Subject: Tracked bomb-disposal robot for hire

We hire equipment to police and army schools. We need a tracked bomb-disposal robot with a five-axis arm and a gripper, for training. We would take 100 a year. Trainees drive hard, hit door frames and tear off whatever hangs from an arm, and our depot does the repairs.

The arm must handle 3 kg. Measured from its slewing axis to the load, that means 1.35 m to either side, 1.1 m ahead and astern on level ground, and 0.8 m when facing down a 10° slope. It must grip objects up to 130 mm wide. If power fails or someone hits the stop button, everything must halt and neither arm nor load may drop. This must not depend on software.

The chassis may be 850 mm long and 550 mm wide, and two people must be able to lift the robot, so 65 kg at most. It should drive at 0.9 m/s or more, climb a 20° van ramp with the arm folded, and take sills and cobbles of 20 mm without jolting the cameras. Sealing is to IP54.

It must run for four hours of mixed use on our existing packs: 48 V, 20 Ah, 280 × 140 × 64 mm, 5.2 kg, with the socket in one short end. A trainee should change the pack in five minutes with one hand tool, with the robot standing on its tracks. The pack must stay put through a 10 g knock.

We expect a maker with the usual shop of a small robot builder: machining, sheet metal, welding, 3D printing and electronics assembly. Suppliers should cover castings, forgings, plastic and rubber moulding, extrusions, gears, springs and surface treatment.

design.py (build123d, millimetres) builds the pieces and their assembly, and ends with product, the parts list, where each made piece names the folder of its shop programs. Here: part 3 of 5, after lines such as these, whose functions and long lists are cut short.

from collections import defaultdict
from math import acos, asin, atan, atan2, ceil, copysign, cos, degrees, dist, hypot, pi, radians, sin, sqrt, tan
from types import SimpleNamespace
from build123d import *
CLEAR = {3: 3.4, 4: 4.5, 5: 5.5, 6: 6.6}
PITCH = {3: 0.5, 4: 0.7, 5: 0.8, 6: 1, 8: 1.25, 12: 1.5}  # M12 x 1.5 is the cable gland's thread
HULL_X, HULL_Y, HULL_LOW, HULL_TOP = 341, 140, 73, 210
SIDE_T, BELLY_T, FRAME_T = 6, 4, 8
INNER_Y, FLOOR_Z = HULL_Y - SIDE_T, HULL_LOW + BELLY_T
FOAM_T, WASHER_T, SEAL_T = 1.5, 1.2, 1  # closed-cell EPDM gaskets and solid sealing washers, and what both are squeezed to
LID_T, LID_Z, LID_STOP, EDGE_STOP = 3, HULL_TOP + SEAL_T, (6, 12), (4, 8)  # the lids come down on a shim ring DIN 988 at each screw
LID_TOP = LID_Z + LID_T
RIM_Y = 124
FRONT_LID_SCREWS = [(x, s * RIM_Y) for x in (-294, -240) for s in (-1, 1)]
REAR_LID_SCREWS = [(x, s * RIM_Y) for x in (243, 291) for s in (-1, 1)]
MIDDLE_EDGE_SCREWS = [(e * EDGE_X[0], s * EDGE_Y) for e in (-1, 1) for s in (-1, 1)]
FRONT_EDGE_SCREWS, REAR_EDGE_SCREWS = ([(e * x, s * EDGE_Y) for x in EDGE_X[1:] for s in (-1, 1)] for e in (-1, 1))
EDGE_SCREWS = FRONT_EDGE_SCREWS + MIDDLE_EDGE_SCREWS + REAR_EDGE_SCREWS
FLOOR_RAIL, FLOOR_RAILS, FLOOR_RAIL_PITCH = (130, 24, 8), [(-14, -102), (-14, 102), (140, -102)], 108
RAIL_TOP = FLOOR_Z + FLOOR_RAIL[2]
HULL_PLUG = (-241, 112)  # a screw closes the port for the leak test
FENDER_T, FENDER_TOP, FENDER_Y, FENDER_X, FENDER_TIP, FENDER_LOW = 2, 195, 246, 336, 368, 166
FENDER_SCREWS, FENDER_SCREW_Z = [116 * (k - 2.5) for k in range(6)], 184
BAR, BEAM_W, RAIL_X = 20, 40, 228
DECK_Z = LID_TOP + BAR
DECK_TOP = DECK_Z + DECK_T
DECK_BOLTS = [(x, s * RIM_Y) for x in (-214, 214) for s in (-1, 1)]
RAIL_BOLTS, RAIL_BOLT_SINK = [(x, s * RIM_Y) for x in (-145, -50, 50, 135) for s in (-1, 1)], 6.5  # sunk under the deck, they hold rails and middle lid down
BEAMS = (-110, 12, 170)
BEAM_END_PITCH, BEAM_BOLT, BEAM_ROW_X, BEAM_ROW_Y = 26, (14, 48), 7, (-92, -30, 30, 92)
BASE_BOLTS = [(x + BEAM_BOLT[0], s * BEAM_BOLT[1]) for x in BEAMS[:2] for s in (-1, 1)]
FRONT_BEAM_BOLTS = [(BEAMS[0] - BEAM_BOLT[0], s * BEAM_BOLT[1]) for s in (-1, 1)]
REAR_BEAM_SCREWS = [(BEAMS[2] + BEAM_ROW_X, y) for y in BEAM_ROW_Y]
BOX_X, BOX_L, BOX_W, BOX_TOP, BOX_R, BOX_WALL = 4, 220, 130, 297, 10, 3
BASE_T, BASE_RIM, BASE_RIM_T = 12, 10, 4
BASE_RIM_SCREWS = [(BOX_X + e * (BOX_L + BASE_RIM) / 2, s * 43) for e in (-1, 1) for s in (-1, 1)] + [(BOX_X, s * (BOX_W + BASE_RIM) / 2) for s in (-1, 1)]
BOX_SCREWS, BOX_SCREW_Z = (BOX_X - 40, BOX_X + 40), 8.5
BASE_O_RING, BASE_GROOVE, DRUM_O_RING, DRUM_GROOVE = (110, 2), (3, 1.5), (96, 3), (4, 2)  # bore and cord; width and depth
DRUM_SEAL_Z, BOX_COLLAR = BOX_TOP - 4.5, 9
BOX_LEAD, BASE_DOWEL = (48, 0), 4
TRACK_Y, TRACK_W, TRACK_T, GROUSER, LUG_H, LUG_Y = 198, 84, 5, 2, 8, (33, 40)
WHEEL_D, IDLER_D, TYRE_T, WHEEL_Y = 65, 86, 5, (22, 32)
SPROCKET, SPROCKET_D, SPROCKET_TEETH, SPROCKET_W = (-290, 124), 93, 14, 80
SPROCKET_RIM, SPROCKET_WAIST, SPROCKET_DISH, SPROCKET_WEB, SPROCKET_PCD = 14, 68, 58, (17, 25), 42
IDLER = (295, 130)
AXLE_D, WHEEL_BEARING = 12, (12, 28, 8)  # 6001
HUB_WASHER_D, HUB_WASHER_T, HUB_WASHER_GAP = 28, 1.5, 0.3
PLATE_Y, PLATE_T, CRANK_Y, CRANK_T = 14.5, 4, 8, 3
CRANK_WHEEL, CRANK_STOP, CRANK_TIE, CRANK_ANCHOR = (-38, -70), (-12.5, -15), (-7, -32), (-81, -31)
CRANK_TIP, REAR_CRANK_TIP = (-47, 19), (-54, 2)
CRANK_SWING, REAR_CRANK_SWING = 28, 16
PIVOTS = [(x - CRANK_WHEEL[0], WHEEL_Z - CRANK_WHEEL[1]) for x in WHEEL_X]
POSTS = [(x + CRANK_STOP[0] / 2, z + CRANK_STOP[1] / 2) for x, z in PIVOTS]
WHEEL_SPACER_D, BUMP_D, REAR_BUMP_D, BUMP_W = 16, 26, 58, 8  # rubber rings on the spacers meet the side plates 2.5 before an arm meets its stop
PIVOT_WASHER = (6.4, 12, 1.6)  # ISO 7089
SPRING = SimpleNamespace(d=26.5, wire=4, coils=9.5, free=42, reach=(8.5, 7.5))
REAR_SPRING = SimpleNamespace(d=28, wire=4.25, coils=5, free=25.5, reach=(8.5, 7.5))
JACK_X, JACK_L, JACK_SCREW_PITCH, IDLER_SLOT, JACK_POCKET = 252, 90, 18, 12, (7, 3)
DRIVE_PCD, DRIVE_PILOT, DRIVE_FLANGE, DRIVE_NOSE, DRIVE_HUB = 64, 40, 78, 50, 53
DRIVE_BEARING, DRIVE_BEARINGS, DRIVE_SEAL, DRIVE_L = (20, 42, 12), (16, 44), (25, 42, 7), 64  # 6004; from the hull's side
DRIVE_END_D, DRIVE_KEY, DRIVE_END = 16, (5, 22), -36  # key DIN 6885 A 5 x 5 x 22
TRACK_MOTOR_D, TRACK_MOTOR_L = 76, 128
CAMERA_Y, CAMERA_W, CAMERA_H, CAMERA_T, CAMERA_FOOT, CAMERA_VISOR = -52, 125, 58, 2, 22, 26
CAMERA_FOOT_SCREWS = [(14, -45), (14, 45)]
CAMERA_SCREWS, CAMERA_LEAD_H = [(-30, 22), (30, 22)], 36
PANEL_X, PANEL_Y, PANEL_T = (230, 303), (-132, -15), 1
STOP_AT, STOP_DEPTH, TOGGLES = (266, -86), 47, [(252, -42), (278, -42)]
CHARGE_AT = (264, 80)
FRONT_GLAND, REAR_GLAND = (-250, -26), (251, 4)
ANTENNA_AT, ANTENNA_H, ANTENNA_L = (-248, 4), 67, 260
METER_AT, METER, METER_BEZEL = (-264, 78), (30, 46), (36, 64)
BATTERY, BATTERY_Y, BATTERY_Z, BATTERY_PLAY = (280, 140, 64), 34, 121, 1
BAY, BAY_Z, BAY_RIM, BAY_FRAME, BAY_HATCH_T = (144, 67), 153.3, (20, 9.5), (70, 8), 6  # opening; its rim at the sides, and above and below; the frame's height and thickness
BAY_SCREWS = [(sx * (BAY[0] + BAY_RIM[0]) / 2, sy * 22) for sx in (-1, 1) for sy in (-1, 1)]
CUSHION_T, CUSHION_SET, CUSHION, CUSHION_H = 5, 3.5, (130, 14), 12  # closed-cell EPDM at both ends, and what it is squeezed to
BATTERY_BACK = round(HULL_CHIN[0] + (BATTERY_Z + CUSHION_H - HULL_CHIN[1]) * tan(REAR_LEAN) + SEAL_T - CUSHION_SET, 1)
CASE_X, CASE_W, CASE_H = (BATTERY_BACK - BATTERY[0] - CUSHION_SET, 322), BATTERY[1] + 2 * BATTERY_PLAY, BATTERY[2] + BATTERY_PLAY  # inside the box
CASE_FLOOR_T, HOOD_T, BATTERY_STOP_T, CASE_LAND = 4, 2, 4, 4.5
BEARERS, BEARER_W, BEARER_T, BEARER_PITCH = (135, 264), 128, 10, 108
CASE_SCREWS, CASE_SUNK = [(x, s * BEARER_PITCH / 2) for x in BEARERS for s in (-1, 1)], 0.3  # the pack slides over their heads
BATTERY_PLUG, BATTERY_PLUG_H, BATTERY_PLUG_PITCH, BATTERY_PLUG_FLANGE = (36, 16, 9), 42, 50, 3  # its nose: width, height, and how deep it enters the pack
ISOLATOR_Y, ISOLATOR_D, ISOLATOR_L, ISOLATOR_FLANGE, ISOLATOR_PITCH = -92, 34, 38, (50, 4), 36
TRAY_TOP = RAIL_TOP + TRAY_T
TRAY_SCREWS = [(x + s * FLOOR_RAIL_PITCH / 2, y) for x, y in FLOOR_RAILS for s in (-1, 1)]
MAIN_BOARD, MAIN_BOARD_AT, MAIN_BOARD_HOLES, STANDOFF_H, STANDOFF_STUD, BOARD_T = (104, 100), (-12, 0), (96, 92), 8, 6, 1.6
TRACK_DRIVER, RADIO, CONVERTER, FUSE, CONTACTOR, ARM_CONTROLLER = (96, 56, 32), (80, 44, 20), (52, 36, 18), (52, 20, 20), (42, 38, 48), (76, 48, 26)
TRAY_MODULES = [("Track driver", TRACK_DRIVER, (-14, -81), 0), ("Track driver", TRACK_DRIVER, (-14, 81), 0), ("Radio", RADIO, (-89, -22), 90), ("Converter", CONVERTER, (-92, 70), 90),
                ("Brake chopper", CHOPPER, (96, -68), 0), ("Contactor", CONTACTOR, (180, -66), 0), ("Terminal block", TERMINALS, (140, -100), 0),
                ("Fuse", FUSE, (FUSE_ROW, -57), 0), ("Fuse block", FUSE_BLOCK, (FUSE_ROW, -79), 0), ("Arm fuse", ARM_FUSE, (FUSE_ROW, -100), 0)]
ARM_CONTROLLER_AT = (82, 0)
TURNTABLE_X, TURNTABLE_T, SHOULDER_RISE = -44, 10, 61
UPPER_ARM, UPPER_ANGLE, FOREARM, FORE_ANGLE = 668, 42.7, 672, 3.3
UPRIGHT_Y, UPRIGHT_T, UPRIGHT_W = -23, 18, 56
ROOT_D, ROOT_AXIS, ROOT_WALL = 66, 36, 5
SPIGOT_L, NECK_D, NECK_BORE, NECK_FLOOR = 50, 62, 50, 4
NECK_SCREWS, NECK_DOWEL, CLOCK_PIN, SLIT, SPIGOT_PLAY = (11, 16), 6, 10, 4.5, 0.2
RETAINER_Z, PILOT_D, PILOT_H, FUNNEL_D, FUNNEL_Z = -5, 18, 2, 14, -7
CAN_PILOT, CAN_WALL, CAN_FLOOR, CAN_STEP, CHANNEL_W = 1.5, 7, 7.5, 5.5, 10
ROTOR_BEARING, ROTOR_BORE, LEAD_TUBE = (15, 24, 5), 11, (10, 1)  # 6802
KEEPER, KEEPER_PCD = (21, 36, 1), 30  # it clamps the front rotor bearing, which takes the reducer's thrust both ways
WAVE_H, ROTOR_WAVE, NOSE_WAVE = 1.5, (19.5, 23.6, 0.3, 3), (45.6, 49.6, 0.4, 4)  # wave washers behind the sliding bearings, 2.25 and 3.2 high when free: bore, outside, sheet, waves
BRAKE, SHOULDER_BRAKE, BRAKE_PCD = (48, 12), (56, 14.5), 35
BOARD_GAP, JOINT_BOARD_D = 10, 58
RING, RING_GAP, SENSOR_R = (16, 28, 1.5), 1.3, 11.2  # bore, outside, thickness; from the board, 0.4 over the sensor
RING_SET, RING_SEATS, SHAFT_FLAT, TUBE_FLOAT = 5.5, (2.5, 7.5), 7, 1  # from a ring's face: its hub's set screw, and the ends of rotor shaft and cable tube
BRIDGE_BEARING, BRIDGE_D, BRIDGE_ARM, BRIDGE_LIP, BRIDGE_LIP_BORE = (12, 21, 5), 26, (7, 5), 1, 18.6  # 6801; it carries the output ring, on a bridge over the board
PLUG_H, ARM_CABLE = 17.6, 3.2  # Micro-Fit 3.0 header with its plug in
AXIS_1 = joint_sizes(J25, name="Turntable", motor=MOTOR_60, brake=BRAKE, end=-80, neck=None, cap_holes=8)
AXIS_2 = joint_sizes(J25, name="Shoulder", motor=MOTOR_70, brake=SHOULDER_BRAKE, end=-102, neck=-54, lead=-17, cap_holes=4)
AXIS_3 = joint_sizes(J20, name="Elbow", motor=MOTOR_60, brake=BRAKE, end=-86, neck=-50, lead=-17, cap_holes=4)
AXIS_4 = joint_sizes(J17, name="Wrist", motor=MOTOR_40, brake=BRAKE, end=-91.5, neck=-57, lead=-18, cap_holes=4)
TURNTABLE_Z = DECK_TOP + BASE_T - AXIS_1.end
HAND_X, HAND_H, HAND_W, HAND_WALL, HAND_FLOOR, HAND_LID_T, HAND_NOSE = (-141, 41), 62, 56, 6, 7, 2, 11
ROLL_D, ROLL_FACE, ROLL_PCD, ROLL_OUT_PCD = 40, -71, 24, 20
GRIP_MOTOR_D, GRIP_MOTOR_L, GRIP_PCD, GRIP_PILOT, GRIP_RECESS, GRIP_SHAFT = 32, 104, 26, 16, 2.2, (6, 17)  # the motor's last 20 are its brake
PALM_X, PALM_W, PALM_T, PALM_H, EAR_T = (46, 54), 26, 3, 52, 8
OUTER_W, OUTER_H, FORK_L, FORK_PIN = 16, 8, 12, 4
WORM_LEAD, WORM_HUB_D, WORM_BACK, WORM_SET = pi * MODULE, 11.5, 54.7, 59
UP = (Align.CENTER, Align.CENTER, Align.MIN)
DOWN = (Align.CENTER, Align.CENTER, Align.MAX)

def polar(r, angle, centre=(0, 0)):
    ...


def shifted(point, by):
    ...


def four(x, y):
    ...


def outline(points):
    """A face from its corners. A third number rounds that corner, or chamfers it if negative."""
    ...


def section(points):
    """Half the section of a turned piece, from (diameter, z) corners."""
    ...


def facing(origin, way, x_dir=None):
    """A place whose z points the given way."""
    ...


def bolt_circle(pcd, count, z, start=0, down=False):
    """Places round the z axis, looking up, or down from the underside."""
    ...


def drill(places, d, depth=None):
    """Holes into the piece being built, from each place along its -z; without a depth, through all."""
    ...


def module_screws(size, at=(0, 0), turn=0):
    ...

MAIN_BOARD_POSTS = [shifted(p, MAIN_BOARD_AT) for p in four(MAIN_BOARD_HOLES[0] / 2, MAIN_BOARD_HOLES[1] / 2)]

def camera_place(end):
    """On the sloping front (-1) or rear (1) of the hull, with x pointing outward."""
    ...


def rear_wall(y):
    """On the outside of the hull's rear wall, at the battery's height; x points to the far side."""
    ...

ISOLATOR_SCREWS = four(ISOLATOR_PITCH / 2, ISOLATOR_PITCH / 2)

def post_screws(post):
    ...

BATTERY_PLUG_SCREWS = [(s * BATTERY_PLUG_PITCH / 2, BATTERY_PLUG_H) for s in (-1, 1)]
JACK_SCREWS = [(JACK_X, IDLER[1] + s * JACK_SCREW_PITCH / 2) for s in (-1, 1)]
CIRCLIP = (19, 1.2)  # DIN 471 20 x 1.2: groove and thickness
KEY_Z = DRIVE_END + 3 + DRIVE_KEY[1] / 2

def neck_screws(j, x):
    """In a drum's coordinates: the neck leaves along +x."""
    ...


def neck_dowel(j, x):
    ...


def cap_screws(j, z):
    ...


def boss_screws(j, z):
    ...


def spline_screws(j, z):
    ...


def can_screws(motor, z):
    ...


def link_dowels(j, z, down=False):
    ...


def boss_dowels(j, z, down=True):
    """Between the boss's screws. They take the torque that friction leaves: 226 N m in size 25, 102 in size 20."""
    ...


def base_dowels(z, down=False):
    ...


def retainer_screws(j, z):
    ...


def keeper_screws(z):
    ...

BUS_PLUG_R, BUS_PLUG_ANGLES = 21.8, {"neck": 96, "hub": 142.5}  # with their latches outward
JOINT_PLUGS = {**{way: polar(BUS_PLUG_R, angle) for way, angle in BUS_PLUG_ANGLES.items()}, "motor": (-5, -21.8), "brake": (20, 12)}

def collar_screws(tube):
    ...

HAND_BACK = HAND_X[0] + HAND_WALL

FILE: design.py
def make_brake_disc(t):
    """It floats between the brake's plates, on the flat of the rotor shaft."""
    with BuildPart() as disc:
        revolve(section([(0, 3), (20, 3), (20, t - 4.4), (29, t - 4.4), (29, t - 2.1), (20, t - 2.1), (20, t - 0.5), (0, t - 0.5)]), axis=Axis.Z)
        with BuildSketch():
            Circle(ROTOR_BEARING[0] / 2)
            split(bisect_by=Plane.YZ.offset(SHAFT_FLAT + 0.02), keep=Keep.BOTTOM)
        extrude(amount=t, mode=Mode.SUBTRACT)
    return disc.part


def make_track_motor():
    """Gearhead, motor and brake; z = 0 is the mounting face."""
    d, length = TRACK_MOTOR_D, TRACK_MOTOR_L
    with BuildPart() as motor:
        revolve(section([(26.4, 3), (DRIVE_PILOT, 3, -0.5), (DRIVE_PILOT, 0), (d, 0, -1), (d, -52), (d - 4, -52), (d - 4, -55), (d, -55), (d, -102, -1), (d - 14, -102), (d - 14, -length, -2),
                         (0, -length), (0, -34.2), (26.4, -34.2)]), axis=Axis.Z)
        drill(bolt_circle(DRIVE_PCD, 4, 0, 45), 6, 14)
    return motor.part


def make_track_motor_output():
    with BuildPart() as hub:
        revolve(section([(0, -34), (26, -34), (26, 2), (DRIVE_END_D, 2, -0.5), (DRIVE_END_D, DRIVE_END + SIDE_T - 0.1), (0, DRIVE_END + SIDE_T - 0.1)]), axis=Axis.Z)
        with Locations((DRIVE_END_D / 2, 0, 2)):
            Box(4.6, DRIVE_KEY[0], 32, align=DOWN, mode=Mode.SUBTRACT)
    return hub.part


def make_key(width, length):
    with BuildPart() as key:
        with BuildSketch(Plane.YZ):
            SlotOverall(length, width, rotation=90)
        extrude(amount=width)
    return key.part


def make_circlip():
    inner, back, lug, gap = CIRCLIP[0] / 2, 2.6, 4, 3.6
    across = (gap + lug) / 2
    with BuildPart() as clip:
        with BuildSketch() as flat:
            with Locations((0, 0.2 * back)):
                Circle(inner + 0.8 * back)
            with Locations((-across, -0.6 * inner), (across, -0.6 * inner)):
                Rectangle(lug, inner + lug, align=(Align.CENTER, Align.MAX))
            Circle(inner + lug, mode=Mode.INTERSECT)
            Circle(inner, mode=Mode.SUBTRACT)
            Rectangle(gap, inner + 2 * lug, align=(Align.CENTER, Align.MAX), mode=Mode.SUBTRACT)
            fillet(flat.vertices(), 0.15 * back)
        extrude(amount=CIRCLIP[1])
        drill([(s * across, -sqrt((inner + lug - 2) ** 2 - across ** 2)) for s in (-1, 1)], 2)
    return clip.part


def make_shaft_seal():
    bore, d, w = DRIVE_SEAL
    with BuildPart() as seal:
        revolve(section([(d, 0), (d, w), (bore + 2, w), (bore, 2), (bore + 3, 1), (bore + 5, w - 1.5), (d - 3, w - 1.5), (d - 3, 0)]), axis=Axis.Z)
    return seal.part


def make_module(size):
    """A boxed electronic unit with two ears and a strip of terminals on top."""
    length, width, height = size
    with BuildPart() as unit:
        Box(length, width, height - 6, align=UP)
        fillet(unit.edges().filter_by(Axis.Z), 2)
        Box(length + 20, min(width - 4, 24), 2, align=UP)
        Box(length - 12, 10, height, align=UP)
        drill(module_screws(size), CLEAR[3])
    return unit.part


def make_battery():
    """x = 0 is its back, which has a handle in a recess; the socket is in its front."""
    with BuildPart() as pack:
        Box(*BATTERY, align=(Align.MAX, Align.CENTER, Align.MIN))
        fillet(pack.edges(), 4)
        with Locations((-BATTERY[0], 0, BATTERY_PLUG_H)):
            Box(2 * BATTERY_PLUG[2] + 3, BATTERY_PLUG[0] + 0.2, BATTERY_PLUG[1] + 0.2, mode=Mode.SUBTRACT)
        with Locations((0, 0, 41)):
            Box(52, 84, 34, mode=Mode.SUBTRACT)
        with Locations((-5, 0, 45)):
            Cylinder(4, 84, rotation=(90, 0, 0))
    return pack.part


def make_battery_plug():
    """z = 0 lies on the outside of the box's front wall; its nose floats in its flange, and finds the pack's socket."""
    w, h, deep = BATTERY_PLUG
    with BuildPart() as plug:
        Box(w, h, BATTERY_STOP_T + CUSHION_SET + deep, align=DOWN)
        chamfer(plug.edges().group_by(Axis.Z)[0], 2)
        Box(BATTERY_PLUG_PITCH + 10, h + 6, BATTERY_PLUG_FLANGE, align=UP)
        Box(w, h, 16, align=UP)
        drill([(x, 0) for x, _ in BATTERY_PLUG_SCREWS], CLEAR[4])
    return plug.part


def make_isolator():
    """z = 0 lies under its flange."""
    across, t = ISOLATOR_FLANGE
    with BuildPart() as switch:
        with BuildSketch():
            RectangleRounded(across, across, 5)
        extrude(amount=t)
        Cylinder(ISOLATOR_D / 2, ISOLATOR_L, align=DOWN)
        Cylinder(15, t + 5, align=UP)
        with BuildSketch():
            SlotOverall(36, 9)
        extrude(amount=t + 17)
        drill(ISOLATOR_SCREWS, CLEAR[4])
    return switch.part


def make_wave_washer(bore, d, t, waves):
    """At its working height."""
    wave = (WAVE_H - t) / 2
    rims = [Edge.make_spline([(*polar(across / 2, a), wave + wave * cos(radians(waves * a))) for a in (30 * k / waves for k in range(12 * waves))], periodic=True) for across in (bore, d)]
    with BuildPart() as washer:
        extrude(Face.make_surface_from_curves(*rims), amount=t, dir=(0, 0, 1))
    return washer.part


def make_standoff():
    m, across, undercut = 3, 5.5, 1.5 * PITCH[3]
    with BuildPart() as standoff:
        Cylinder(0.59 * across, STANDOFF_H, align=UP)
        chamfer(standoff.edges().filter_by(GeomType.CIRCLE), 0.08 * across)
        with BuildSketch():
            RegularPolygon(across / 2, 6, major_radius=False, rotation=30)
        extrude(amount=STANDOFF_H, mode=Mode.INTERSECT)
        drill([(0, 0, STANDOFF_H)], m, 6)
        Cylinder(m / 2 - 0.65 * PITCH[m], undercut, align=DOWN)
        with Locations((0, 0, -undercut)):
            Cylinder(m / 2, STANDOFF_STUD - undercut, align=DOWN)
        chamfer(standoff.edges().group_by(Axis.Z)[0], 0.6 * PITCH[m])
    return standoff.part


def make_plug(columns, rows):
    """A Micro-Fit 3.0 header with its latched plug in."""
    length, width = 3 * columns + 0.85, 3 * rows + 1.4
    with BuildPart() as plug:
        Box(length + 2.8, width, 9.9, align=UP)
        Box(length, width, PLUG_H, align=UP)
        with Locations((0, -width / 2, 5)):
            Box(3.4, 2.8, 10, align=UP)
    return plug.part


def make_camera():
    """A camera between two lamps, in the bracket's coordinates."""
    back, top = CAMERA_T, CAMERA_H - CAMERA_T - 1
    with BuildPart() as unit:
        extrude(Plane.XZ * outline([(back, 8, 1), (16, 8, 2), (20, 28), (20, top, 1), (back, top, 2)]), amount=CAMERA_W / 2 - 1, both=True)
        with BuildSketch(Plane.YZ.offset(20)):
            with Locations((0, 41)):
                Circle(9)
            with Locations((-36, 41), (36, 41)):
                RectangleRounded(34, 18, 3)
        extrude(amount=-1.5, mode=Mode.SUBTRACT)
        drill([facing((back, y, z), (-1, 0, 0)) for y, z in CAMERA_SCREWS], 4, 8)
        with Locations(facing((back, 0, CAMERA_LEAD_H), (-1, 0, 0))):
            Cylinder(4.5, 8, align=UP)
    return unit.part


def make_antenna_socket():
    with BuildPart() as socket:
        revolve(section([(0, -14), (16, -14), (16, 0), (24, 0), (24, 5, -1), (12, 5), (12, -6), (0, -6)]), axis=Axis.Z)
    return socket.part


def make_antenna():
    """A flat dipole across the hull, on a post with an M12 stud; z = 0 lies on its socket."""
    top = ANTENNA_H - 5
    with BuildPart() as antenna:
        revolve(section([(0, -9), (12, -9), (12, 0), (14, 0), (14, top - 12), (0, top - 12)]), axis=Axis.Z)
        with Locations((11, 0, top - 3)):
            Box(30, 34, 16, align=DOWN)
        with BuildSketch(Plane.XY.offset(top - 3)):
            with Locations((21, -ANTENNA_AT[1])):
                SlotOverall(ANTENNA_L, 18, rotation=90)
        extrude(amount=3)
    return antenna.part


def make_meter():
    with BuildPart() as meter:
        Box(*METER, 18, align=DOWN)
        Box(*METER_BEZEL, 3, align=UP)
        with Locations((0, 0, 3)):
            Box(METER[0] - 6, METER[1] - 6, 0.6, align=DOWN, mode=Mode.SUBTRACT)
        drill(module_screws(METER[::-1], turn=90), CLEAR[3])
    return meter.part


def make_stop_button():
    """For a 22.3 hole; z = 0 is the panel's face."""
    with BuildPart() as body:
        revolve(section([(0, -13), (22, -13), (22, 0), (29.5, 0), (29.5, 11, 1.2), (18.34, 11), (18.34, 5), (0, 5)]), axis=Axis.Z)
    return body.part


def make_stop_contacts():
    """Two contact blocks on a coupling, which clips to the button's end."""
    with BuildPart() as contacts:
        with Locations((0, 0, -13)):
            Box(29.5, 29.5, 6, align=DOWN)
        fillet(contacts.edges().filter_by(Axis.Z), 2)
        with Locations((-5, 0, -19), (5, 0, -19)):
            Box(9.7, 38, STOP_DEPTH - 19, align=DOWN)
        with Locations(*[(x, y, 8 - STOP_DEPTH) for x, y in four(5, 19)]):  # the wires go in here
            Box(4.5, 12, 4.5, mode=Mode.SUBTRACT)
        with Locations(*[(x, y, -STOP_DEPTH) for x, y in four(5, 14)]):
            Cylinder(3.25, 6, mode=Mode.SUBTRACT)
            with Locations((0, 0, 2.2)):
                Cylinder(2.75, 2.4)
            with Locations((0, 0, 1)):
                Box(5.5, 1, 1.6, mode=Mode.SUBTRACT)
    return contacts.part


def make_stop_nut():
    with BuildPart() as nut:
        with Locations((0, 0, -5)):
            Cylinder(29 / 2, 6)
            with PolarLocations(29 / 2, 12):
                Cylinder(1.45, 6, mode=Mode.SUBTRACT)
            Hole(22 / 2)
    return nut.part

def make_stop_head():
    with BuildPart() as head:
        revolve(section([(0, 10.2), (18.04, 10.2), (18.04, 20), (40, 20, 1.5), (40, 39, 9.5), (0, 39)]), axis=Axis.Z)
        with BuildSketch(Plane.XY.offset(39)):  # arrows that show the way to turn
            for a in (0, 120, 240):
                SlotArc(Edge.make_circle(7.6, start_angle=a, end_angle=a + 60), 1.4)
                with Locations(Location((*polar(7.6, a), 0), (0, 0, a + 30))):
                    RegularPolygon(2.8, 3)
        extrude(amount=-0.7, mode=Mode.SUBTRACT)
    return head.part


def make_toggle_switch():
    with BuildPart() as switch:
        revolve(section([(0, -26), (11, -26), (11, -10), (12, -10), (12, 0), (16, 0), (16, 2.5, -0.5), (9, 2.5), (9, 6), (3, 6), (4.5, 18, 2), (0, 18)]), axis=Axis.Z)
    return switch.part


def make_charge_socket():
    with BuildPart() as socket:
        revolve(section([(0, -16), (13, -16), (13, -10), (16, -10), (16, 0), (24, 0), (24, 3, -0.5), (19, 3), (19, 9, 1.5), (0, 9)]), axis=Axis.Z)
    return socket.part


def make_gland(thread):
    with BuildPart() as gland:
        revolve(section([(4, -thread), (12, -thread), (12, 0), (15, 0), (15, 3.5), (12, 3.5), (12, 5.5), (15, 5.5), (15, 19, 4), (4, 19)]), axis=Axis.Z)
    return gland.part


def make_cable_bush():
    bore = LEAD_TUBE[0] - 2 * LEAD_TUBE[1]
    with BuildPart() as bush:
        revolve(section([(bore, FUNNEL_Z), (FUNNEL_D + 0.04, FUNNEL_Z, -0.5), (FUNNEL_D + 0.04, PILOT_H), (FUNNEL_D - 1.4, PILOT_H), (bore, FUNNEL_Z + 2)]), axis=Axis.Z)
    return bush.part


def make_roll_actuator():
    """Along z, as the hand's x; it is screwed to the housing by its back."""
    with BuildPart() as case:
        revolve(section([(0, HAND_BACK), (32, HAND_BACK), (32, HAND_BACK + 2), (ROLL_D, HAND_BACK + 2, -1), (ROLL_D, ROLL_FACE - 1, -1), (30.4, ROLL_FACE - 1), (30.4, ROLL_FACE - 10.2), (0, ROLL_FACE - 10.2)]), axis=Axis.Z)
        drill(bolt_circle(ROLL_PCD, 4, HAND_BACK, 45, down=True), 3, 8)
    return case.part


def make_roll_output():
    with BuildPart() as output:
        revolve(section([(0, ROLL_FACE - 10), (30, ROLL_FACE - 10), (30, ROLL_FACE), (9.96, ROLL_FACE), (9.96, ROLL_FACE + 2, -0.3), (0, ROLL_FACE + 2)]), axis=Axis.Z)
        drill(bolt_circle(ROLL_OUT_PCD, 4, ROLL_FACE, 45), 3, 8)
    return output.part


def make_grip_motor():
    face, d = PALM_X[0], GRIP_MOTOR_D
    with BuildPart() as case:
        revolve(section([(0, face - GRIP_MOTOR_L), (d - 2, face - GRIP_MOTOR_L, -1), (d - 2, face - 42), (d, face - 40), (d, face, -0.5), (GRIP_PILOT - 0.04, face), (GRIP_PILOT - 0.04, face + 2),
                         (GRIP_SHAFT[0] + 0.1, face + 2), (GRIP_SHAFT[0] + 0.1, face - 12.1), (0, face - 12.1)]), axis=Axis.Z)
        drill(bolt_circle(GRIP_PCD, 4, face, 45), 3, 7)
    return case.part


def make_grip_motor_shaft():
    d, length = GRIP_SHAFT
    with BuildPart() as shaft:
        with Locations((0, 0, PALM_X[0] - 12)):
            Cylinder(d / 2 - 0.01, length + 12, align=UP)
        with Locations((d / 2, 0, WORM_BACK)):
            Box(1, d, length, align=UP, mode=Mode.SUBTRACT)
    return shaft.part


def make_flanged_bush(bore, d, length, flange, t):
    """z = 0 lies under its flange."""
    with BuildPart() as bush:
        revolve(section([(bore, -t), (flange, -t), (flange, 0), (d, 0), (d, length - t), (bore, length - t)]), axis=Axis.Z)
    return bush.part


def make_set_screw():
    with BuildPart() as screw:
        Cylinder(3 / 2, 3, align=DOWN)
        with BuildSketch():
            RegularPolygon(1.5 / 2, 6, major_radius=False)
        extrude(amount=-1.5, mode=Mode.SUBTRACT)
    return screw.part


def make_dowel(d, length):
    with BuildPart() as pin:
        revolve(section([(0, 0), (d, 0, -0.1 * d), (d, length, -0.1 * d), (0, length)]), axis=Axis.Z)
    return pin.part


def make_spring_pin():
    with BuildPart() as pin:
        revolve(section([(1.8, 0), (2.4, 0), (3, 0.6), (3, 5.4), (2.4, 6), (1.8, 6)]), axis=Axis.Z)
        Box(0.4, 3, 6, align=(Align.CENTER, Align.MAX, Align.MIN), mode=Mode.SUBTRACT)
    return pin.part


def make_fork_pin():
    """The knurl is drawn as a plain band, as it sits in its hole"""
    d, knurl = FORK_PIN, OUTER_W - 3.5
    with BuildPart() as pin:
        revolve(section([(0, 0), (d, 0, -0.3), (d, knurl), (d + 0.06, knurl), (d + 0.06, OUTER_W, -0.3), (0, OUTER_W)]), axis=Axis.Z)
    return pin.part

# ================================================================ Putting it together

places, bodies, joins, joints, couples, loops, stops, springs, drives, cables, groups = defaultdict(list), {"chassis": []}, [], [], [], [], [], [], [], [], []
screw_pieces = {}
SCREW_NAMES = {"ISO4762": "Cap screw", "ISO7380": "Button screw", "ISO10642": "Countersunk screw"}
X, Y, Z, HERE = Vector(1, 0, 0), Vector(0, 1, 0), Vector(0, 0, 1), Location()
FLIP = Rot(180, 0, 0)


def numbers(vector):
    return [round(v, 4) for v in vector]


def point(frame, *at):
    return numbers((frame * Pos(*at)).position)


def heading(frame, way=Z):
    return numbers((frame * Pos(way)).position - frame.position)


class Bench:
    """A list of assembly steps. Places and ways are given in the bench's frame, and copies go to its body."""

    def __init__(self, frame=HERE, body="chassis", steps=None):
        self.frame, self.body, self.steps = frame, body, [] if steps is None else steps

    def on(self, frame=None, body=None):
        return Bench(frame or self.frame, body or self.body, self.steps)

    def copy(self, piece, at=HERE, body=None):
        places[piece].append(self.frame * at)
        name = f"{piece}-{len(places[piece])}"
        bodies.setdefault(body or self.body, []).append(name)
        return name

    def step(self, names, way=Z, travel=80, **words):
        if self.steps and "in_place" not in words and "path" not in words:
            words.update({"from": heading(self.frame, way), "travel": travel})
        self.steps.append({"put": list(names), **words})
        return names

    def put(self, piece, at=HERE, way=Z, **words):
        return self.step([self.copy(piece, at)], way, **words)[0]

    def put_all(self, piece, spots, way=Z, **words):
        return self.step([self.copy(piece, at) for at in spots], way, **words)

    def screws(self, standard, m, length, spots, black=False, **words):
        """Black cap screws are class 12.9, other black ones 10.9, bright ones A2-70. All but the battery hatch's go in with thread locker, which also seals them."""
        piece = f"{SCREW_NAMES[standard]} M{m}x{length}" + " black" * black
        screw_pieces[piece] = {"bought": f"{standard} M{m}x{length}", "finish": "blackened steel" if black else "stainless steel"}
        return self.put_all(piece, spots, Vector(heading(spots[0])), **{"travel": length + 12, **words})

    def bearing(self, name, at, way, inner_body, outer_body, **words):
        return self.step([self.copy(f"{name} inner ring", at, inner_body), self.copy(f"{name} outer ring", at, outer_body)], way, **words)

    def mount(self, name, other, way=Z, **words):
        groups.append({"group": name, "steps": other.steps})
        self.step([f"@{name}"], way, **words)


def join(how, *pairs):
    joins.extend([a, b, how] for a, b in pairs)


def hinge(name, on, moves, frame, span=None, **words):
    joints.append({"name": name, "type": "hinge", "on": on, "moves": moves, "at": point(frame, 0, 0, 0), "axis": heading(frame), **({"range": span} if span else {}), **words})


def at_height(spots, z):
    return [Pos(x, y, z) for x, y in spots]


def sideways(x, y, z, s=-1):
    """A place whose z points to the near (-1) or far (1) side."""
    return facing((x, y, z), (0, s, 0), X)


def build_hull(bench):
    hull = Bench()
    belly = hull.put("Hull belly")
    rails = hull.put_all("Floor rail", at_height(FLOOR_RAILS, FLOOR_Z))
    bearers = hull.put_all("Battery bearer", [facing((x - BEARER_T / 2, BATTERY_Y, FLOOR_Z), X, Y) for x in BEARERS])
    bars = hull.put_all("Hatch frame", [rear_wall(BATTERY_Y) * Pos(x, 0, -BELLY_T - BAY_FRAME[1]) for x, y in BAY_SCREWS if y > 0], -X)
    sides = [hull.put("Hull side", sideways(0, y, 0), Y * s) for s, y in ((-1, -INNER_Y), (1, HULL_Y))]
    frame = hull.put("Top frame", Pos(0, 0, HULL_TOP - FRAME_T))
    join("weld", *[(belly, other) for other in (*rails, *bearers, *bars, *sides)], *[(frame, other) for other in (belly, *sides)])  # TIG, dressed flush on top
    bench.mount("hull", hull)
    for s in (-1, 1):
        bench.screws("ISO7380", 5, 6, [sideways(HULL_PLUG[0], s * HULL_Y, HULL_PLUG[1], s)], black=True)
    return sides


def build_track_drive(bench, side, s, hull_side):
    wall, body = sideways(SPROCKET[0], s * HULL_Y, SPROCKET[1], s), f"{side} sprocket"
    drive, inside = bench.on(wall), Pos(0, 0, -SIDE_T)
    motor = [drive.copy("Track motor", inside), drive.copy("Track motor output", inside, body)]
    drive.step(motor, path=[[0, -5 * s, 0], [0, 0, 5], [130, 0, 0], [0, -30 * s, 0], [0, 0, 150]])
    unit = Bench(wall)
    housing = unit.put("Drive housing")
    rings = [unit.bearing("Drive bearing", Pos(0, 0, DRIVE_BEARINGS[1]), Z, body, "chassis")]
    seal = unit.put("Shaft seal", Pos(0, 0, DRIVE_L - DRIVE_SEAL[2]))
    shaft = unit.on(body=body).put("Drive shaft")  # a tube in the housing's bore backs the inner ring
    rings.append(unit.bearing("Drive bearing", Pos(0, 0, DRIVE_BEARINGS[0]), -Z, body, "chassis"))  # with a sleeve that presses on both rings
    unit.on(body=body).put("Circlip", Pos(0, 0, DRIVE_BEARINGS[0] - CIRCLIP[1]), in_place="opened")
    unit.on(body=body).put("Drive key", Pos(DRIVE_END_D / 2 - 3, 0, KEY_Z), X)
    join("press", (seal, housing), *[(inner, shaft) for inner, _ in rings], *[(outer, housing) for _, outer in rings])
    drive.mount(f"{side} drive", unit)
    join("glue", (housing, hull_side))  # only flange sealant; the screws hold it
    drive.screws("ISO4762", 6, 25, bolt_circle(DRIVE_PCD, 4, 8, 45), travel=120)
    outer = bench.on(sideways(SPROCKET[0], s * TRACK_Y, SPROCKET[1], s), body)
    sprocket = outer.put("Sprocket")
    outer.screws("ISO7380", 6, 16, bolt_circle(SPROCKET_PCD, 3, SPROCKET_WEB[1], 180))
    hinge(f"{side} track", "chassis", body, sideways(SPROCKET[0], s * TRACK_Y, SPROCKET[1]))
    # 400 W at 3000 rpm through 15 to 1
    drives.append({"joint": f"{side} track", "by": motor, "rated": 17, "peak": 40, "speed": 1200, "brake": True})
    return sprocket


def add_wheel(half, kind, body, axle, way=Z):
    """One of two twin discs, on its own bearing. The bench's z points along the axle, away from the middle of the track."""
    hinge(body, half.body, body, axle)
    wheel = Bench(half.frame * Pos(0, 0, WHEEL_Y[0]), body)
    disc, tyre = wheel.put(kind), wheel.put(f"{kind} tyre")
    _, outer = wheel.bearing("Wheel bearing", HERE, -Z, half.body, body)
    join("press", (outer, disc))
    join("glue", (tyre, disc))
    half.mount(disc.lower(), wheel, way)
    return body, tyre


def add_hub_screw(half):
    half.put("Hub washer", Pos(0, 0, WHEEL_Y[1]))
    half.screws("ISO7380", 8, 16, [Pos(0, 0, WHEEL_Y[1] + HUB_WASHER_GAP + HUB_WASHER_T)])


def add_road_wheels(bench, name, bump_ring):
    tyres = []
    for at, letter in zip((HERE, FLIP), "ab"):
        half = bench.on(bench.frame * at)
        spacer = half.put("Wheel spacer", Pos(0, 0, CRANK_Y + CRANK_T))
        ring = half.put(bump_ring, Pos(0, 0, PLATE_Y + (PLATE_T - BUMP_W) / 2))
        join("glue", (ring, spacer))
        tyres.append(add_wheel(half, "Road wheel", name + letter, bench.frame))
        add_hub_screw(half)
    return tyres


def add_idler(bench, name, s):
    """The axle goes in from the hull's side, with the inner wheel on it."""
    inward, outward = (FLIP, HERE) if s < 0 else (HERE, FLIP)
    bolt, outer, spacer = Bench(bench.frame * inward), bench.on(bench.frame * outward), Pos(0, 0, PLATE_Y + PLATE_T)
    bolt.put("Idler axle", FLIP)
    tyres = [add_wheel(bolt, "Idler wheel", f"{name} a", bench.frame, -Z)]
    bolt.put("Idler spacer", spacer, -Z)
    outer.mount(name, bolt, -Z)
    outer.put("Idler spacer", spacer)
    tyres.append(add_wheel(outer, "Idler wheel", f"{name} b", bench.frame))
    add_hub_screw(outer)
    return tyres


def screws_from_both_sides(bench, length, spots, z, black=False):
    bench.screws("ISO7380", 5, length, at_height(spots, z), black)
    bench.screws("ISO7380", 5, length, [at * FLIP for at in at_height(spots, -z)], black)


def build_suspension(bench, side, s, hull_side):
    """Both sides take the same pieces, built up flat on the bench; z of the unit's frame points to the near side."""
    middle = sideways(0, s * TRACK_Y, 0)
    unit, arms, tyres, hooks = Bench(middle), [], [], []
    unit.put("Side plate", Pos(0, 0, -PLATE_Y - PLATE_T))
    for k, pivot in enumerate(PIVOTS):
        kind, tip, swing, size = ("Rear arm", REAR_CRANK_TIP, REAR_CRANK_SWING, REAR_SPRING) if k == 3 else ("Swing arm", CRANK_TIP, CRANK_SWING, SPRING)
        body = f"{side} arm {k + 1}"
        crank = Bench(middle * Pos(*pivot), body)
        lower = crank.put(f"{kind} plate", Pos(0, 0, -CRANK_Y - CRANK_T))
        bush = crank.put("Pivot bush")
        crank.put("Wheel axle", Pos(*CRANK_WHEEL))
        crank.put("Spring stud", Pos(*tip, -CRANK_Y))
        crank.put("Arm spacer", Pos(*CRANK_TIE, -CRANK_Y))
        upper = crank.put(f"{kind} plate", Pos(0, 0, CRANK_Y))
        screws_from_both_sides(crank, 10, (tip, CRANK_TIE), CRANK_Y + CRANK_T)
        join("press", (bush, lower), (bush, upper))
        unit.put("Pivot sleeve", Pos(*pivot, -PLATE_Y))
        unit.mount(body, crank)
        stop = unit.put("Stop sleeve", Pos(*shifted(pivot, CRANK_STOP), -PLATE_Y))
        unit.put("Plate spacer", Pos(*shifted(pivot, CRANK_ANCHOR), -PLATE_Y))
        hooks.append((kind, body, size.reach, *[Vector(*shifted(pivot, at)) for at in (CRANK_ANCHOR, tip)]))
        hinge(body, "chassis", body, middle * Pos(*pivot) * FLIP, [0, swing])
        stops.extend({"joint": body, "at": end, "between": [upper, stop]} for end in (0, swing))
        arms.append((body, middle * Pos(*shifted(pivot, CRANK_WHEEL)), f"{kind} bump ring"))
    unit.put("Idler sleeve", Pos(*IDLER, -PLATE_Y))
    unit.put("Jack block", Pos(JACK_X, IDLER[1]))
    unit.put("Side plate", Pos(0, 0, PLATE_Y))
    screws_from_both_sides(unit, 12, [shifted(pivot, CRANK_ANCHOR) for pivot in PIVOTS], PLATE_Y + PLATE_T)
    screws_from_both_sides(unit, 12, JACK_SCREWS, PLATE_Y + PLATE_T, black=True)
    for kind, body, reach, anchor, tip in hooks:  # the springs are hooked on through the open top of the closed unit
        way = (tip - anchor).normalized()
        low, high = anchor + way * reach[0], tip - way * reach[1]
        spring = unit.put(f"{kind} spring", facing(low, way), path=[heading(middle, Z.cross(way) * 28), heading(middle, Y * 90)])
        springs.append({"copy": spring, "from": ["chassis", point(middle, *low)], "to": [body, point(middle, *high)]})
    for k, (body, axle, bump_ring) in enumerate(arms):
        tyres += add_road_wheels(unit.on(axle, body), f"{side} wheel {k + 1}", bump_ring)
    tyres += add_idler(unit.on(middle * Pos(*IDLER)), f"{side} idler", s)
    unit.put("Jack lock nut", facing((JACK_X - 7, IDLER[1], 0), -X), -X)
    unit.put("Jack screw", facing((IDLER[0] - AXLE_D / 2 + JACK_POCKET[1] - JACK_L, IDLER[1], 0), -X), -X, travel=JACK_L)
    # The posts' seats on the hull and the sleeves' seats on the side plates are masked from the paint.
    for x, z in POSTS:
        post = bench.put("Suspension post", facing((x, s * HULL_Y, z), Y * s, (CRANK_STOP[0], 0, CRANK_STOP[1])), Y * s)
        join("glue", (post, hull_side))  # only flange sealant; the screws hold it
        spots = [sideways(at[0], s * INNER_Y, at[1], -s) for at in post_screws((x, z))]
        bench.screws("ISO4762", 6, 20, spots, black=True, path=[[0, -24 * s, 0], [0, 0, 30], [0, -30 * s, 0], [copysign(40, -x), 0, 0], [0, 0, 150]])
    bench.mount(f"{side} suspension", unit, Y * s)
    face = s * (TRACK_Y + PLATE_Y + PLATE_T)
    seats = [sideways(x, face, z, s) for x, z in PIVOTS]
    bench.put_all("Washer M6", seats, Y * s)
    bench.screws("ISO7380", 6, 50, [at * Pos(0, 0, PIVOT_WASHER[2]) for at in seats])
    bench.screws("ISO7380", 5, 50, [sideways(x + CRANK_STOP[0], face, z + CRANK_STOP[1], s) for x, z in PIVOTS])
    return tyres


def build_running_gear(bench, hull_sides):
    wheels = []
    for side, s, hull_side in zip(("left", "right"), (-1, 1), hull_sides):
        sprocket, tyres = build_track_drive(bench, side, s, hull_side), build_suspension(bench, side, s, hull_side)
        # An endless belt, slipped on from the side while the idler is run back; the jack screw tensions it, and the idler's one outer screw is tightened last
        track = bench.put("Track", sideways(0, s * TRACK_Y, 0), in_place="wound")
        bench.put("Fender", Pos(0, s * HULL_Y, FENDER_TOP) * Rot(0, 0, 90 + 90 * s))
        bench.screws("ISO7380", 4, 8, [sideways(x, s * (HULL_Y + FENDER_T), FENDER_SCREW_Z, s) for x in FENDER_SCREWS], black=True, travel=130)
        couples.extend({"follows": joint, "drive": f"{side} track", "between": [sprocket, tyre], "belt": track} for joint, tyre in tyres)
        wheels += [list(pair) for pair in tyres[:8]]
    return wheels


def add_module(bench, name, size, at, turn, z):
    bench.put(name, Pos(*at, z) * Rot(0, 0, turn))
    bench.screws("ISO4762", 3, 6, at_height(module_screws(size, at, turn), z + 2))


CASE = Pos(0, BATTERY_Y, BATTERY_Z)


def build_battery_box(bench):
    box, front = Bench(CASE), facing((CASE_X[0] - BATTERY_STOP_T, 0, 0), X, Y)
    tray, hood, stop = box.put("Battery tray"), box.put("Battery hood"), box.put("Battery stop", front)
    join("weld", (hood, tray), (stop, tray), (stop, hood))
    join("glue", (box.put("Long battery pad", front * Pos(0, CUSHION_H, BATTERY_STOP_T), X, travel=300), stop))  # the pads have adhesive backs
    box.put("Battery plug", front * Pos(0, BATTERY_PLUG_H) * FLIP, -X)
    box.screws("ISO7380", 4, 8, [front * at * FLIP for at in at_height(BATTERY_PLUG_SCREWS, -BATTERY_PLUG_FLANGE)])
    bench.mount("battery box", box, path=[[0, 0, 8], [-125, 0, 0], [0, 0, 150]])
    bench.on(CASE).screws("ISO10642", 5, 16, at_height(CASE_SCREWS, -CASE_SUNK), black=True, travel=110)
    wall = bench.on(rear_wall(ISOLATOR_Y))
    wall.put("Isolator gasket")
    wall.put("Isolator", Pos(0, 0, SEAL_T))
    wall.screws("ISO7380", 4, 10, at_height(ISOLATOR_SCREWS, SEAL_T + ISOLATOR_FLANGE[1]), black=True)


def add_battery(bench):
    """With the isolator off, the pack is pushed onto its plug, and the hatch holds it there."""
    bench.on(CASE).put("Battery", Pos(BATTERY_BACK, 0), X, travel=BATTERY[0] + 20)
    wall, door = bench.on(rear_wall(BATTERY_Y)), Bench(rear_wall(BATTERY_Y) * Pos(0, 0, SEAL_T))
    hatch = door.put("Battery hatch")
    stuck = [door.put("Hatch gasket", FLIP, -Z), door.put("Long battery pad", Pos(0, BATTERY_Z + CUSHION_H - BAY_Z) * FLIP, -Z), *door.put_all("Lid shim", at_height(BAY_SCREWS, -SEAL_T), -Z)]
    join("glue", *[(piece, hatch) for piece in stuck])
    wall.mount("battery hatch", door)
    wall.screws("ISO10642", 6, 20, at_height(BAY_SCREWS, SEAL_T + BAY_HATCH_T), black=True)


def build_equipment(bench):
    tray = Bench()
    tray.put("Equipment plate", Pos(0, 0, RAIL_TOP))
    for name, size, at, turn in TRAY_MODULES:
        add_module(tray, name, size, at, turn, TRAY_TOP)
    tray.put_all("Standoff", at_height(MAIN_BOARD_POSTS, TRAY_TOP))
    tray.put("Main board", Pos(*MAIN_BOARD_AT, TRAY_TOP + STANDOFF_H))
    tray.screws("ISO4762", 3, 6, at_height(MAIN_BOARD_POSTS, TRAY_TOP + STANDOFF_H + BOARD_T))
    bench.mount("equipment", tray, path=[[0, 0, 1], [-90, 0, 0], [0, 0, 150]])
    bench.screws("ISO7380", 4, 12, at_height(TRAY_SCREWS, TRAY_TOP))


def add_fitting(lid_bench, piece, m, at, top=LID_TOP):
    lid_bench.put(f"Sealing washer M{m}", Pos(*at, top))
    lid_bench.put(piece, Pos(*at, top + SEAL_T))
    lid_bench.put(f"Panel nut M{m}", Pos(*at, LID_Z) * FLIP, -Z)


def build_lids(bench):
    bench.put("Lid gasket", Pos(0, 0, HULL_TOP))
    bench.put_all("Lid shim", at_height(FRONT_LID_SCREWS + REAR_LID_SCREWS + DECK_BOLTS + RAIL_BOLTS, HULL_TOP))
    bench.put_all("Edge shim", at_height(EDGE_SCREWS, HULL_TOP))
    front, rear, panel = Bench(), Bench(), LID_TOP + PANEL_T
    front.put("Front lid", Pos(0, 0, LID_Z))
    add_fitting(front, "Cable gland", 12, FRONT_GLAND)
    add_fitting(front, "Antenna socket", 16, ANTENNA_AT)
    front.put("Meter gasket", Pos(*METER_AT, LID_TOP))
    front.put("Battery meter", Pos(*METER_AT, LID_TOP + SEAL_T))
    front.screws("ISO7380", 3, 8, at_height(module_screws(METER[::-1], METER_AT, 90), LID_TOP + SEAL_T + 3), black=True)
    bench.mount("front lid", front)
    bench.screws("ISO7380", 4, 10, at_height(FRONT_LID_SCREWS + FRONT_EDGE_SCREWS, LID_TOP), black=True)
    join("glue", (rear.put("Rear lid", Pos(0, 0, LID_Z)), rear.put("Control panel", Pos(0, 0, LID_TOP))))  # adhesive backing
    rear.put("Sealing washer M22", Pos(*STOP_AT, panel))
    rear.step([rear.copy(piece, Pos(*STOP_AT, panel + SEAL_T)) for piece in ("Stop button", "Stop button head")])
    rear.put("Stop button nut", Pos(*STOP_AT, LID_Z + 2), -Z)
    rear.put("Stop button contacts", Pos(*STOP_AT, panel + SEAL_T), -Z)
    for at in TOGGLES:
        add_fitting(rear, "Toggle switch", 12, at, panel)
    add_fitting(rear, "Cable gland", 12, REAR_GLAND)
    add_fitting(rear, "Charge socket", 16, CHARGE_AT)
    bench.mount("rear lid", rear)
    for spots, black in ((REAR_LID_SCREWS, False), (REAR_EDGE_SCREWS, True)):
        bench.screws("ISO7380", 4, 10, [Pos(x, y, panel if y < 0 else LID_TOP) for x, y in spots], black)
    middle = Bench()
    lid_copy = middle.put("Middle lid", Pos(0, 0, LID_Z))
    well = middle.put("Cable well", Pos(TURNTABLE_X, 0, LID_TOP))
    join("glue", (well, lid_copy), (middle.put("Well gasket", Pos(TURNTABLE_X, 0, DECK_Z - SEAL_T)), well))  # polyurethane sealant
    add_fitting(middle, "Cable gland", 12, BOX_LEAD)
    bench.mount("middle lid", middle)
    bench.screws("ISO7380", 4, 10, at_height(MIDDLE_EDGE_SCREWS, LID_TOP), black=True)
    for end in (-1, 1):
        stand = bench.on(camera_place(end))
        stand.put("Camera pad", Pos(0, 0, -SEAL_T))
        stand.put("Camera bracket")
        stand.screws("ISO7380", 4, 8, at_height(CAMERA_FOOT_SCREWS, CAMERA_T), black=True)
        stand.put("Camera", HERE, X)
        stand.screws("ISO7380", 4, 8, [facing((0, y, z), -X) for y, z in CAMERA_SCREWS], black=True)


def add_dowels(bench, d, owner, spots, length=None):
    """Each stands with its foot on its spot."""
    join("press", *[(pin, owner) for pin in bench.put_all(f"Dowel {d}x{length or 2 * d}", spots, Vector(heading(spots[0])))])


def add_encoder(bench, kind):
    """The ring's face lies on the bench's origin."""
    hub = bench.put(f"{kind} encoder hub")
    join("glue", (hub, bench.put(f"{kind} encoder ring", HERE, -Z)))
    return hub


def add_set_screw(bench, shaft_r):
    bench.put("Set screw", facing((shaft_r + 3, 0, RING_SET), X), X, travel=8)


def build_joint(j, frame, out_frame, fixed, moving, retainer="Retainer"):
    """One joint module, with its housing on the body fixed and its output hub on the body moving."""
    name, size, motor_size, w = j.name.lower(), f" {j.size}", f" {j.motor.d}", ROTOR_BEARING[2]
    joint, neck, rotor_body = Bench(frame, fixed), None, f"{name} rotor"
    drum = joint.put(f"{j.name} drum")
    if j.neck:
        if j.dowel:
            add_dowels(joint, NECK_DOWEL, drum, [neck_dowel(j, j.d / 2 + NECK_FLOOR - 2 * NECK_DOWEL)])
        neck = joint.put(f"{j.name} neck", neck_frame(j), X)
        joint.screws("ISO4762", 5, 12, neck_screws(j, j.d / 2 + NECK_FLOOR), black=True)

    output = Bench(out_frame, moving)
    hub = output.put("Output hub" + size)
    if j.dowel:
        add_dowels(output, j.dowel, hub, link_dowels(j, -j.dowel))
    output.put("Hub O-ring" + size, Pos(0, 0, -2.9), in_place="opened")  # stretched over the flange
    output.bearing("Output bearing" + size, Pos(0, 0, j.ring_z), -Z, moving, fixed)
    if j.dowel:
        add_dowels(output, j.boss_dowel[0], hub, boss_dowels(j, j.boss_z - j.boss_t + j.boss_dowel[1] + 0.2), j.boss_dowel[1])
    output.put("Clamp ring" + size, HERE, -Z)
    flexspline = output.put("Flexspline" + size, Pos(0, 0, j.boss_z), -Z)
    output.screws("ISO4762", *j.boss_screw, boss_screws(j, j.boss_z - j.boss_t), black=True)
    join("press", (output.put("Cable bush"), hub))
    joint.mount(f"{name} output", output)
    joint.put(retainer + size)
    joint.screws("ISO10642", j.retainer_screw, 10, retainer_screws(j, -1), black=True)
    joint.put("Circular spline" + size, Pos(0, 0, j.spline_z), -Z)

    spindle, stack = Bench(frame, rotor_body), Pos(0, 0, j.stack_z)
    shaft, rotor = spindle.put(f"{j.name} rotor shaft"), spindle.put("Rotor" + motor_size, stack)
    rear_ring, _ = spindle.bearing("Rotor bearing", Pos(0, 0, j.can_z + 1 + WAVE_H), -Z, rotor_body, fixed)
    front, seat = Bench(frame, fixed), j.spline_z - 1 - w
    plate = front.put(f"{j.name} bearing plate")
    front_ring, held_ring = front.bearing("Rotor bearing", Pos(0, 0, seat), -Z, rotor_body, fixed)
    front.put("Bearing keeper", Pos(0, 0, seat - KEEPER[2]), -Z)
    front.screws("ISO7380", 3, 6, keeper_screws(seat - KEEPER[2]))
    spindle.mount(f"{name} bearing plate", front)
    generator = spindle.put("Wave generator" + size, Pos(0, 0, j.spline_z))
    joint.mount(f"{name} spindle", spindle, -Z)
    joint.screws("ISO4762", *j.spline_screw, spline_screws(j, j.plate_z + j.spline_screw[0] + 0.3), black=True, travel=80)
    motor = Bench(frame, fixed)
    can = motor.put("Motor can" + motor_size, Pos(0, 0, j.plate_z))
    motor.put("Rotor wave washer", Pos(0, 0, j.can_z + 1))
    stator, _ = motor.step([motor.copy(piece + motor_size, stack) for piece in ("Stator", "Windings")])
    joint.mount(f"{name} motor", motor, -Z)
    joint.screws("ISO4762", 3, 5 * ceil((j.motor.can_l - CAN_STEP + 3) / 5), can_screws(j.motor, j.can_z + CAN_STEP))

    back, brake = Pos(0, 0, j.can_z - j.brake[1]), "Shoulder brake" if j.brake == SHOULDER_BRAKE else "Brake"
    joint.step([joint.copy(brake, back), joint.copy(f"{brake} disc", back, rotor_body)], -Z)
    ring = Bench(frame * Pos(0, 0, j.board_z + RING_GAP), rotor_body)
    add_encoder(ring, "Motor")
    joint.mount(f"{name} motor encoder", ring, -Z)
    add_set_screw(joint.on(ring.frame, rotor_body), SHAFT_FLAT)
    joint.put_all("Board spacer", bolt_circle(BRAKE_PCD, 3, j.board_z, 60), -Z)
    driver = Bench(frame * Pos(0, 0, j.board_z) * FLIP, fixed)
    board = driver.put("Joint board")
    turns = [("Bus plug", way, angle + 90) for way, angle in BUS_PLUG_ANGLES.items()] + [("Motor plug", "motor", 180)]
    plugs = [driver.put(piece, Pos(*JOINT_PLUGS[way], BOARD_T) * Rot(0, 0, turn)) for piece, way, turn in turns]
    join("solder", *[(plug, board) for plug in plugs])
    joint.mount(f"{name} driver", driver, -Z)

    # The cable tube goes in just before the bridge, so that its compound sets while the bridge's bearing centres its end.
    tube = joint.on(out_frame, moving).put(f"{j.name} cable tube", HERE, -Z, travel=FUNNEL_Z - j.tube_z + 20)
    joint.put_all("Board spacer", bolt_circle(BRAKE_PCD, 3, j.plug_z - BOARD_GAP, 60), -Z)
    ring, top = Bench(frame * Pos(0, 0, j.plug_z - RING_GAP) * Rot(0, 0, 150) * FLIP, moving), Bench(frame * Pos(0, 0, j.plug_z - BOARD_GAP) * FLIP, fixed)
    bridge = top.put("Encoder bridge")
    inner, outer = top.bearing("Encoder bearing", Pos(0, 0, BRIDGE_LIP), Z, moving, fixed)
    ring_hub = add_encoder(ring, "Output")
    top.mount(f"{name} output encoder", ring, -Z)
    joint.mount(f"{name} bridge", top, -Z)
    joint.screws("ISO4762", 3, 45, bolt_circle(BRAKE_PCD, 3, j.plug_z - BOARD_GAP - BRIDGE_ARM[1], 60, down=True))
    add_set_screw(joint.on(ring.frame, moving), LEAD_TUBE[0] / 2)
    join("glue", (tube, hub), (stator, can), (rotor, shaft), (generator, shaft))  # retaining compound
    join("press", (rear_ring, shaft), (front_ring, shaft), (held_ring, plate), (outer, bridge), (inner, ring_hub))
    return SimpleNamespace(name=name, j=j, bench=joint, frame=frame, fixed=fixed, moving=moving, drum=drum, neck=neck, motor=[stator, rotor], gear=[generator, flexspline])


def drive_joint(module, on, moves, axis_frame, span, rated, peak, speed):
    """The flexspline turns against the wave generator."""
    name, rotor = module.name, f"{module.name} rotor"
    hinge(name, on, moves, axis_frame, span)
    hinge(rotor, module.fixed, rotor, axis_frame)
    couples.append({"follows": rotor, "drive": name, "ratio": -module.j.ratio if on == module.fixed else module.j.ratio, "between": module.gear, "unit": True})
    drives.append({"joint": name, "by": module.motor, "rated": rated, "peak": peak, "speed": speed, "brake": True})


def neck_frame(j):
    return facing((0, 0, j.neck), X, Y)


def add_cap(module):
    j = module.j
    module.bench.put(f"{j.name} cap", HERE, -Z)
    module.bench.screws("ISO4762", j.cap_screw, 2 * j.cap_screw + 2, cap_screws(j, j.end - 3), black=True)


def add_pin(bench, owner, tube, at):
    """The clocking pin stands in the tube's slit."""
    join("press", (bench.put("Clocking pin", at * Pos(0, 0, tube.wall - 6.2), Vector(heading(at))), owner))


def add_tube(bench, kind, tube, link, first, second, mount_second):
    """The bench's z runs along the link from its first joint, and its x points at the slits."""
    pipe = bench.put(f"{kind} tube", Pos(0, 0, tube.start))
    spots = [Pos(0, 0, z) for z in (tube.start, link - tube.end - tube.collar_l)]
    collars = [bench.put(f"{kind} collar", at) for at in spots]
    mount_second()
    bench.screws("ISO4762", 4, 16, [at * screw for at in spots for screw in collar_screws(tube)])
    join("clamp", (collars[0], pipe), (collars[1], pipe), (pipe, first), (pipe, second))


UPPER_WAY, FORE_WAY = Vector(cos(radians(UPPER_ANGLE)), 0, sin(radians(UPPER_ANGLE))), Vector(-cos(radians(FORE_ANGLE)), 0, sin(radians(FORE_ANGLE)))
SHOULDER_AT = Vector(TURNTABLE_X, UPRIGHT_Y, TURNTABLE_Z + SHOULDER_RISE)
ELBOW_AT = SHOULDER_AT + UPPER_WAY * UPPER_ARM + Y * (AXIS_3.neck - AXIS_2.neck)
WRIST_AT = ELBOW_AT + FORE_WAY * FOREARM - Y * (ROOT_AXIS + AXIS_4.neck)
TURNTABLE, UPRIGHT, SHOULDER = Pos(TURNTABLE_X, 0, TURNTABLE_Z), facing(SHOULDER_AT, -Y, X), facing(SHOULDER_AT, -Y, UPPER_WAY)
ELBOW, ROOT = facing(ELBOW_AT, -Y, -UPPER_WAY), facing(ELBOW_AT, -Y, FORE_WAY)
WRIST, HAND = facing(WRIST_AT, Y, -FORE_WAY), facing(WRIST_AT + Y * (HAND_W / 2), Y, FORE_WAY)

def build_deck(bench):
    module = build_joint(AXIS_1, TURNTABLE, TURNTABLE, "chassis", "turret", retainer="Bright retainer")
    drive_joint(module, "chassis", "turret", TURNTABLE, [-180, 180], 56, 157, 30)  # 0.5 N m (1.4 peak) x 160 x 0.7
    module.bench.on(HERE).put("Drum O-ring", Pos(TURNTABLE_X, 0, DRUM_SEAL_Z), in_place="opened")  # stretched over the drum
    add_dowels(module.bench, BASE_DOWEL, module.drum, base_dowels(AXIS_1.end + BASE_DOWEL, down=True))
    module.bench.on(HERE).put("Arm base", Pos(0, 0, DECK_TOP), -Z)
    module.bench.screws("ISO4762", AXIS_1.cap_screw, 16, cap_screws(AXIS_1, AXIS_1.end - BASE_T + 4.5), black=True)
    module.bench.on(HERE).put("Base O-ring", Pos(TURNTABLE_X, 0, DECK_TOP + BASE_GROOVE[1] - BASE_O_RING[1] / 2), -Z)
    deck, level = Bench(), LID_TOP + BAR / 2
    deck.put_all("Cross beam", [Pos(x, 0, level) for x in BEAMS])
    for s in (-1, 1):
        deck.put("Deck rail", Pos(0, s * RIM_Y, level), Y * s)
        for beams, black in ((BEAMS[:1], True), (BEAMS[1:], False)):
            deck.screws("ISO7380", 5, 30, [sideways(x + k * BEAM_END_PITCH / 2, s * (RIM_Y + BAR / 2), level, s) for x in beams for k in (-1, 1)], black)
    bench.mount("deck frame", deck)
    bench.screws("ISO4762", 6, 25, at_height(RAIL_BOLTS, DECK_Z - RAIL_BOLT_SINK))
    bench.put("Deck plate", Pos(0, 0, DECK_Z))
    bench.screws("ISO7380", 5, 16, at_height(REAR_BEAM_SCREWS, DECK_TOP))
    bench.screws("ISO7380", 6, 16, at_height(FRONT_BEAM_BOLTS, DECK_TOP), black=True)
    bench.screws("ISO7380", 6, 35, at_height(DECK_BOLTS, DECK_TOP), black=True)
    bench.mount("turntable", module.bench)
    bench.screws("ISO4762", 6, 30, at_height(BASE_BOLTS, DECK_TOP + BASE_T))
    bench.screws("ISO7380", 4, 8, at_height(BASE_RIM_SCREWS, DECK_TOP + BASE_RIM_T))
    bench.put("Sealing washer M12", Pos(*BOX_LEAD, DECK_TOP + BASE_T))
    bench.put("Long cable gland", Pos(*BOX_LEAD, DECK_TOP + BASE_T + SEAL_T))  # its thread lines the hole in the deck
    add_module(bench, "Arm controller", ARM_CONTROLLER, ARM_CONTROLLER_AT, 90, DECK_TOP + BASE_T)
    bench.put("Box cover", Pos(0, 0, DECK_TOP))
    for s in (-1, 1):
        bench.screws("ISO7380", 4, 10, [sideways(x, s * BOX_W / 2, DECK_TOP + BOX_SCREW_Z, s) for x in BOX_SCREWS])
    return module
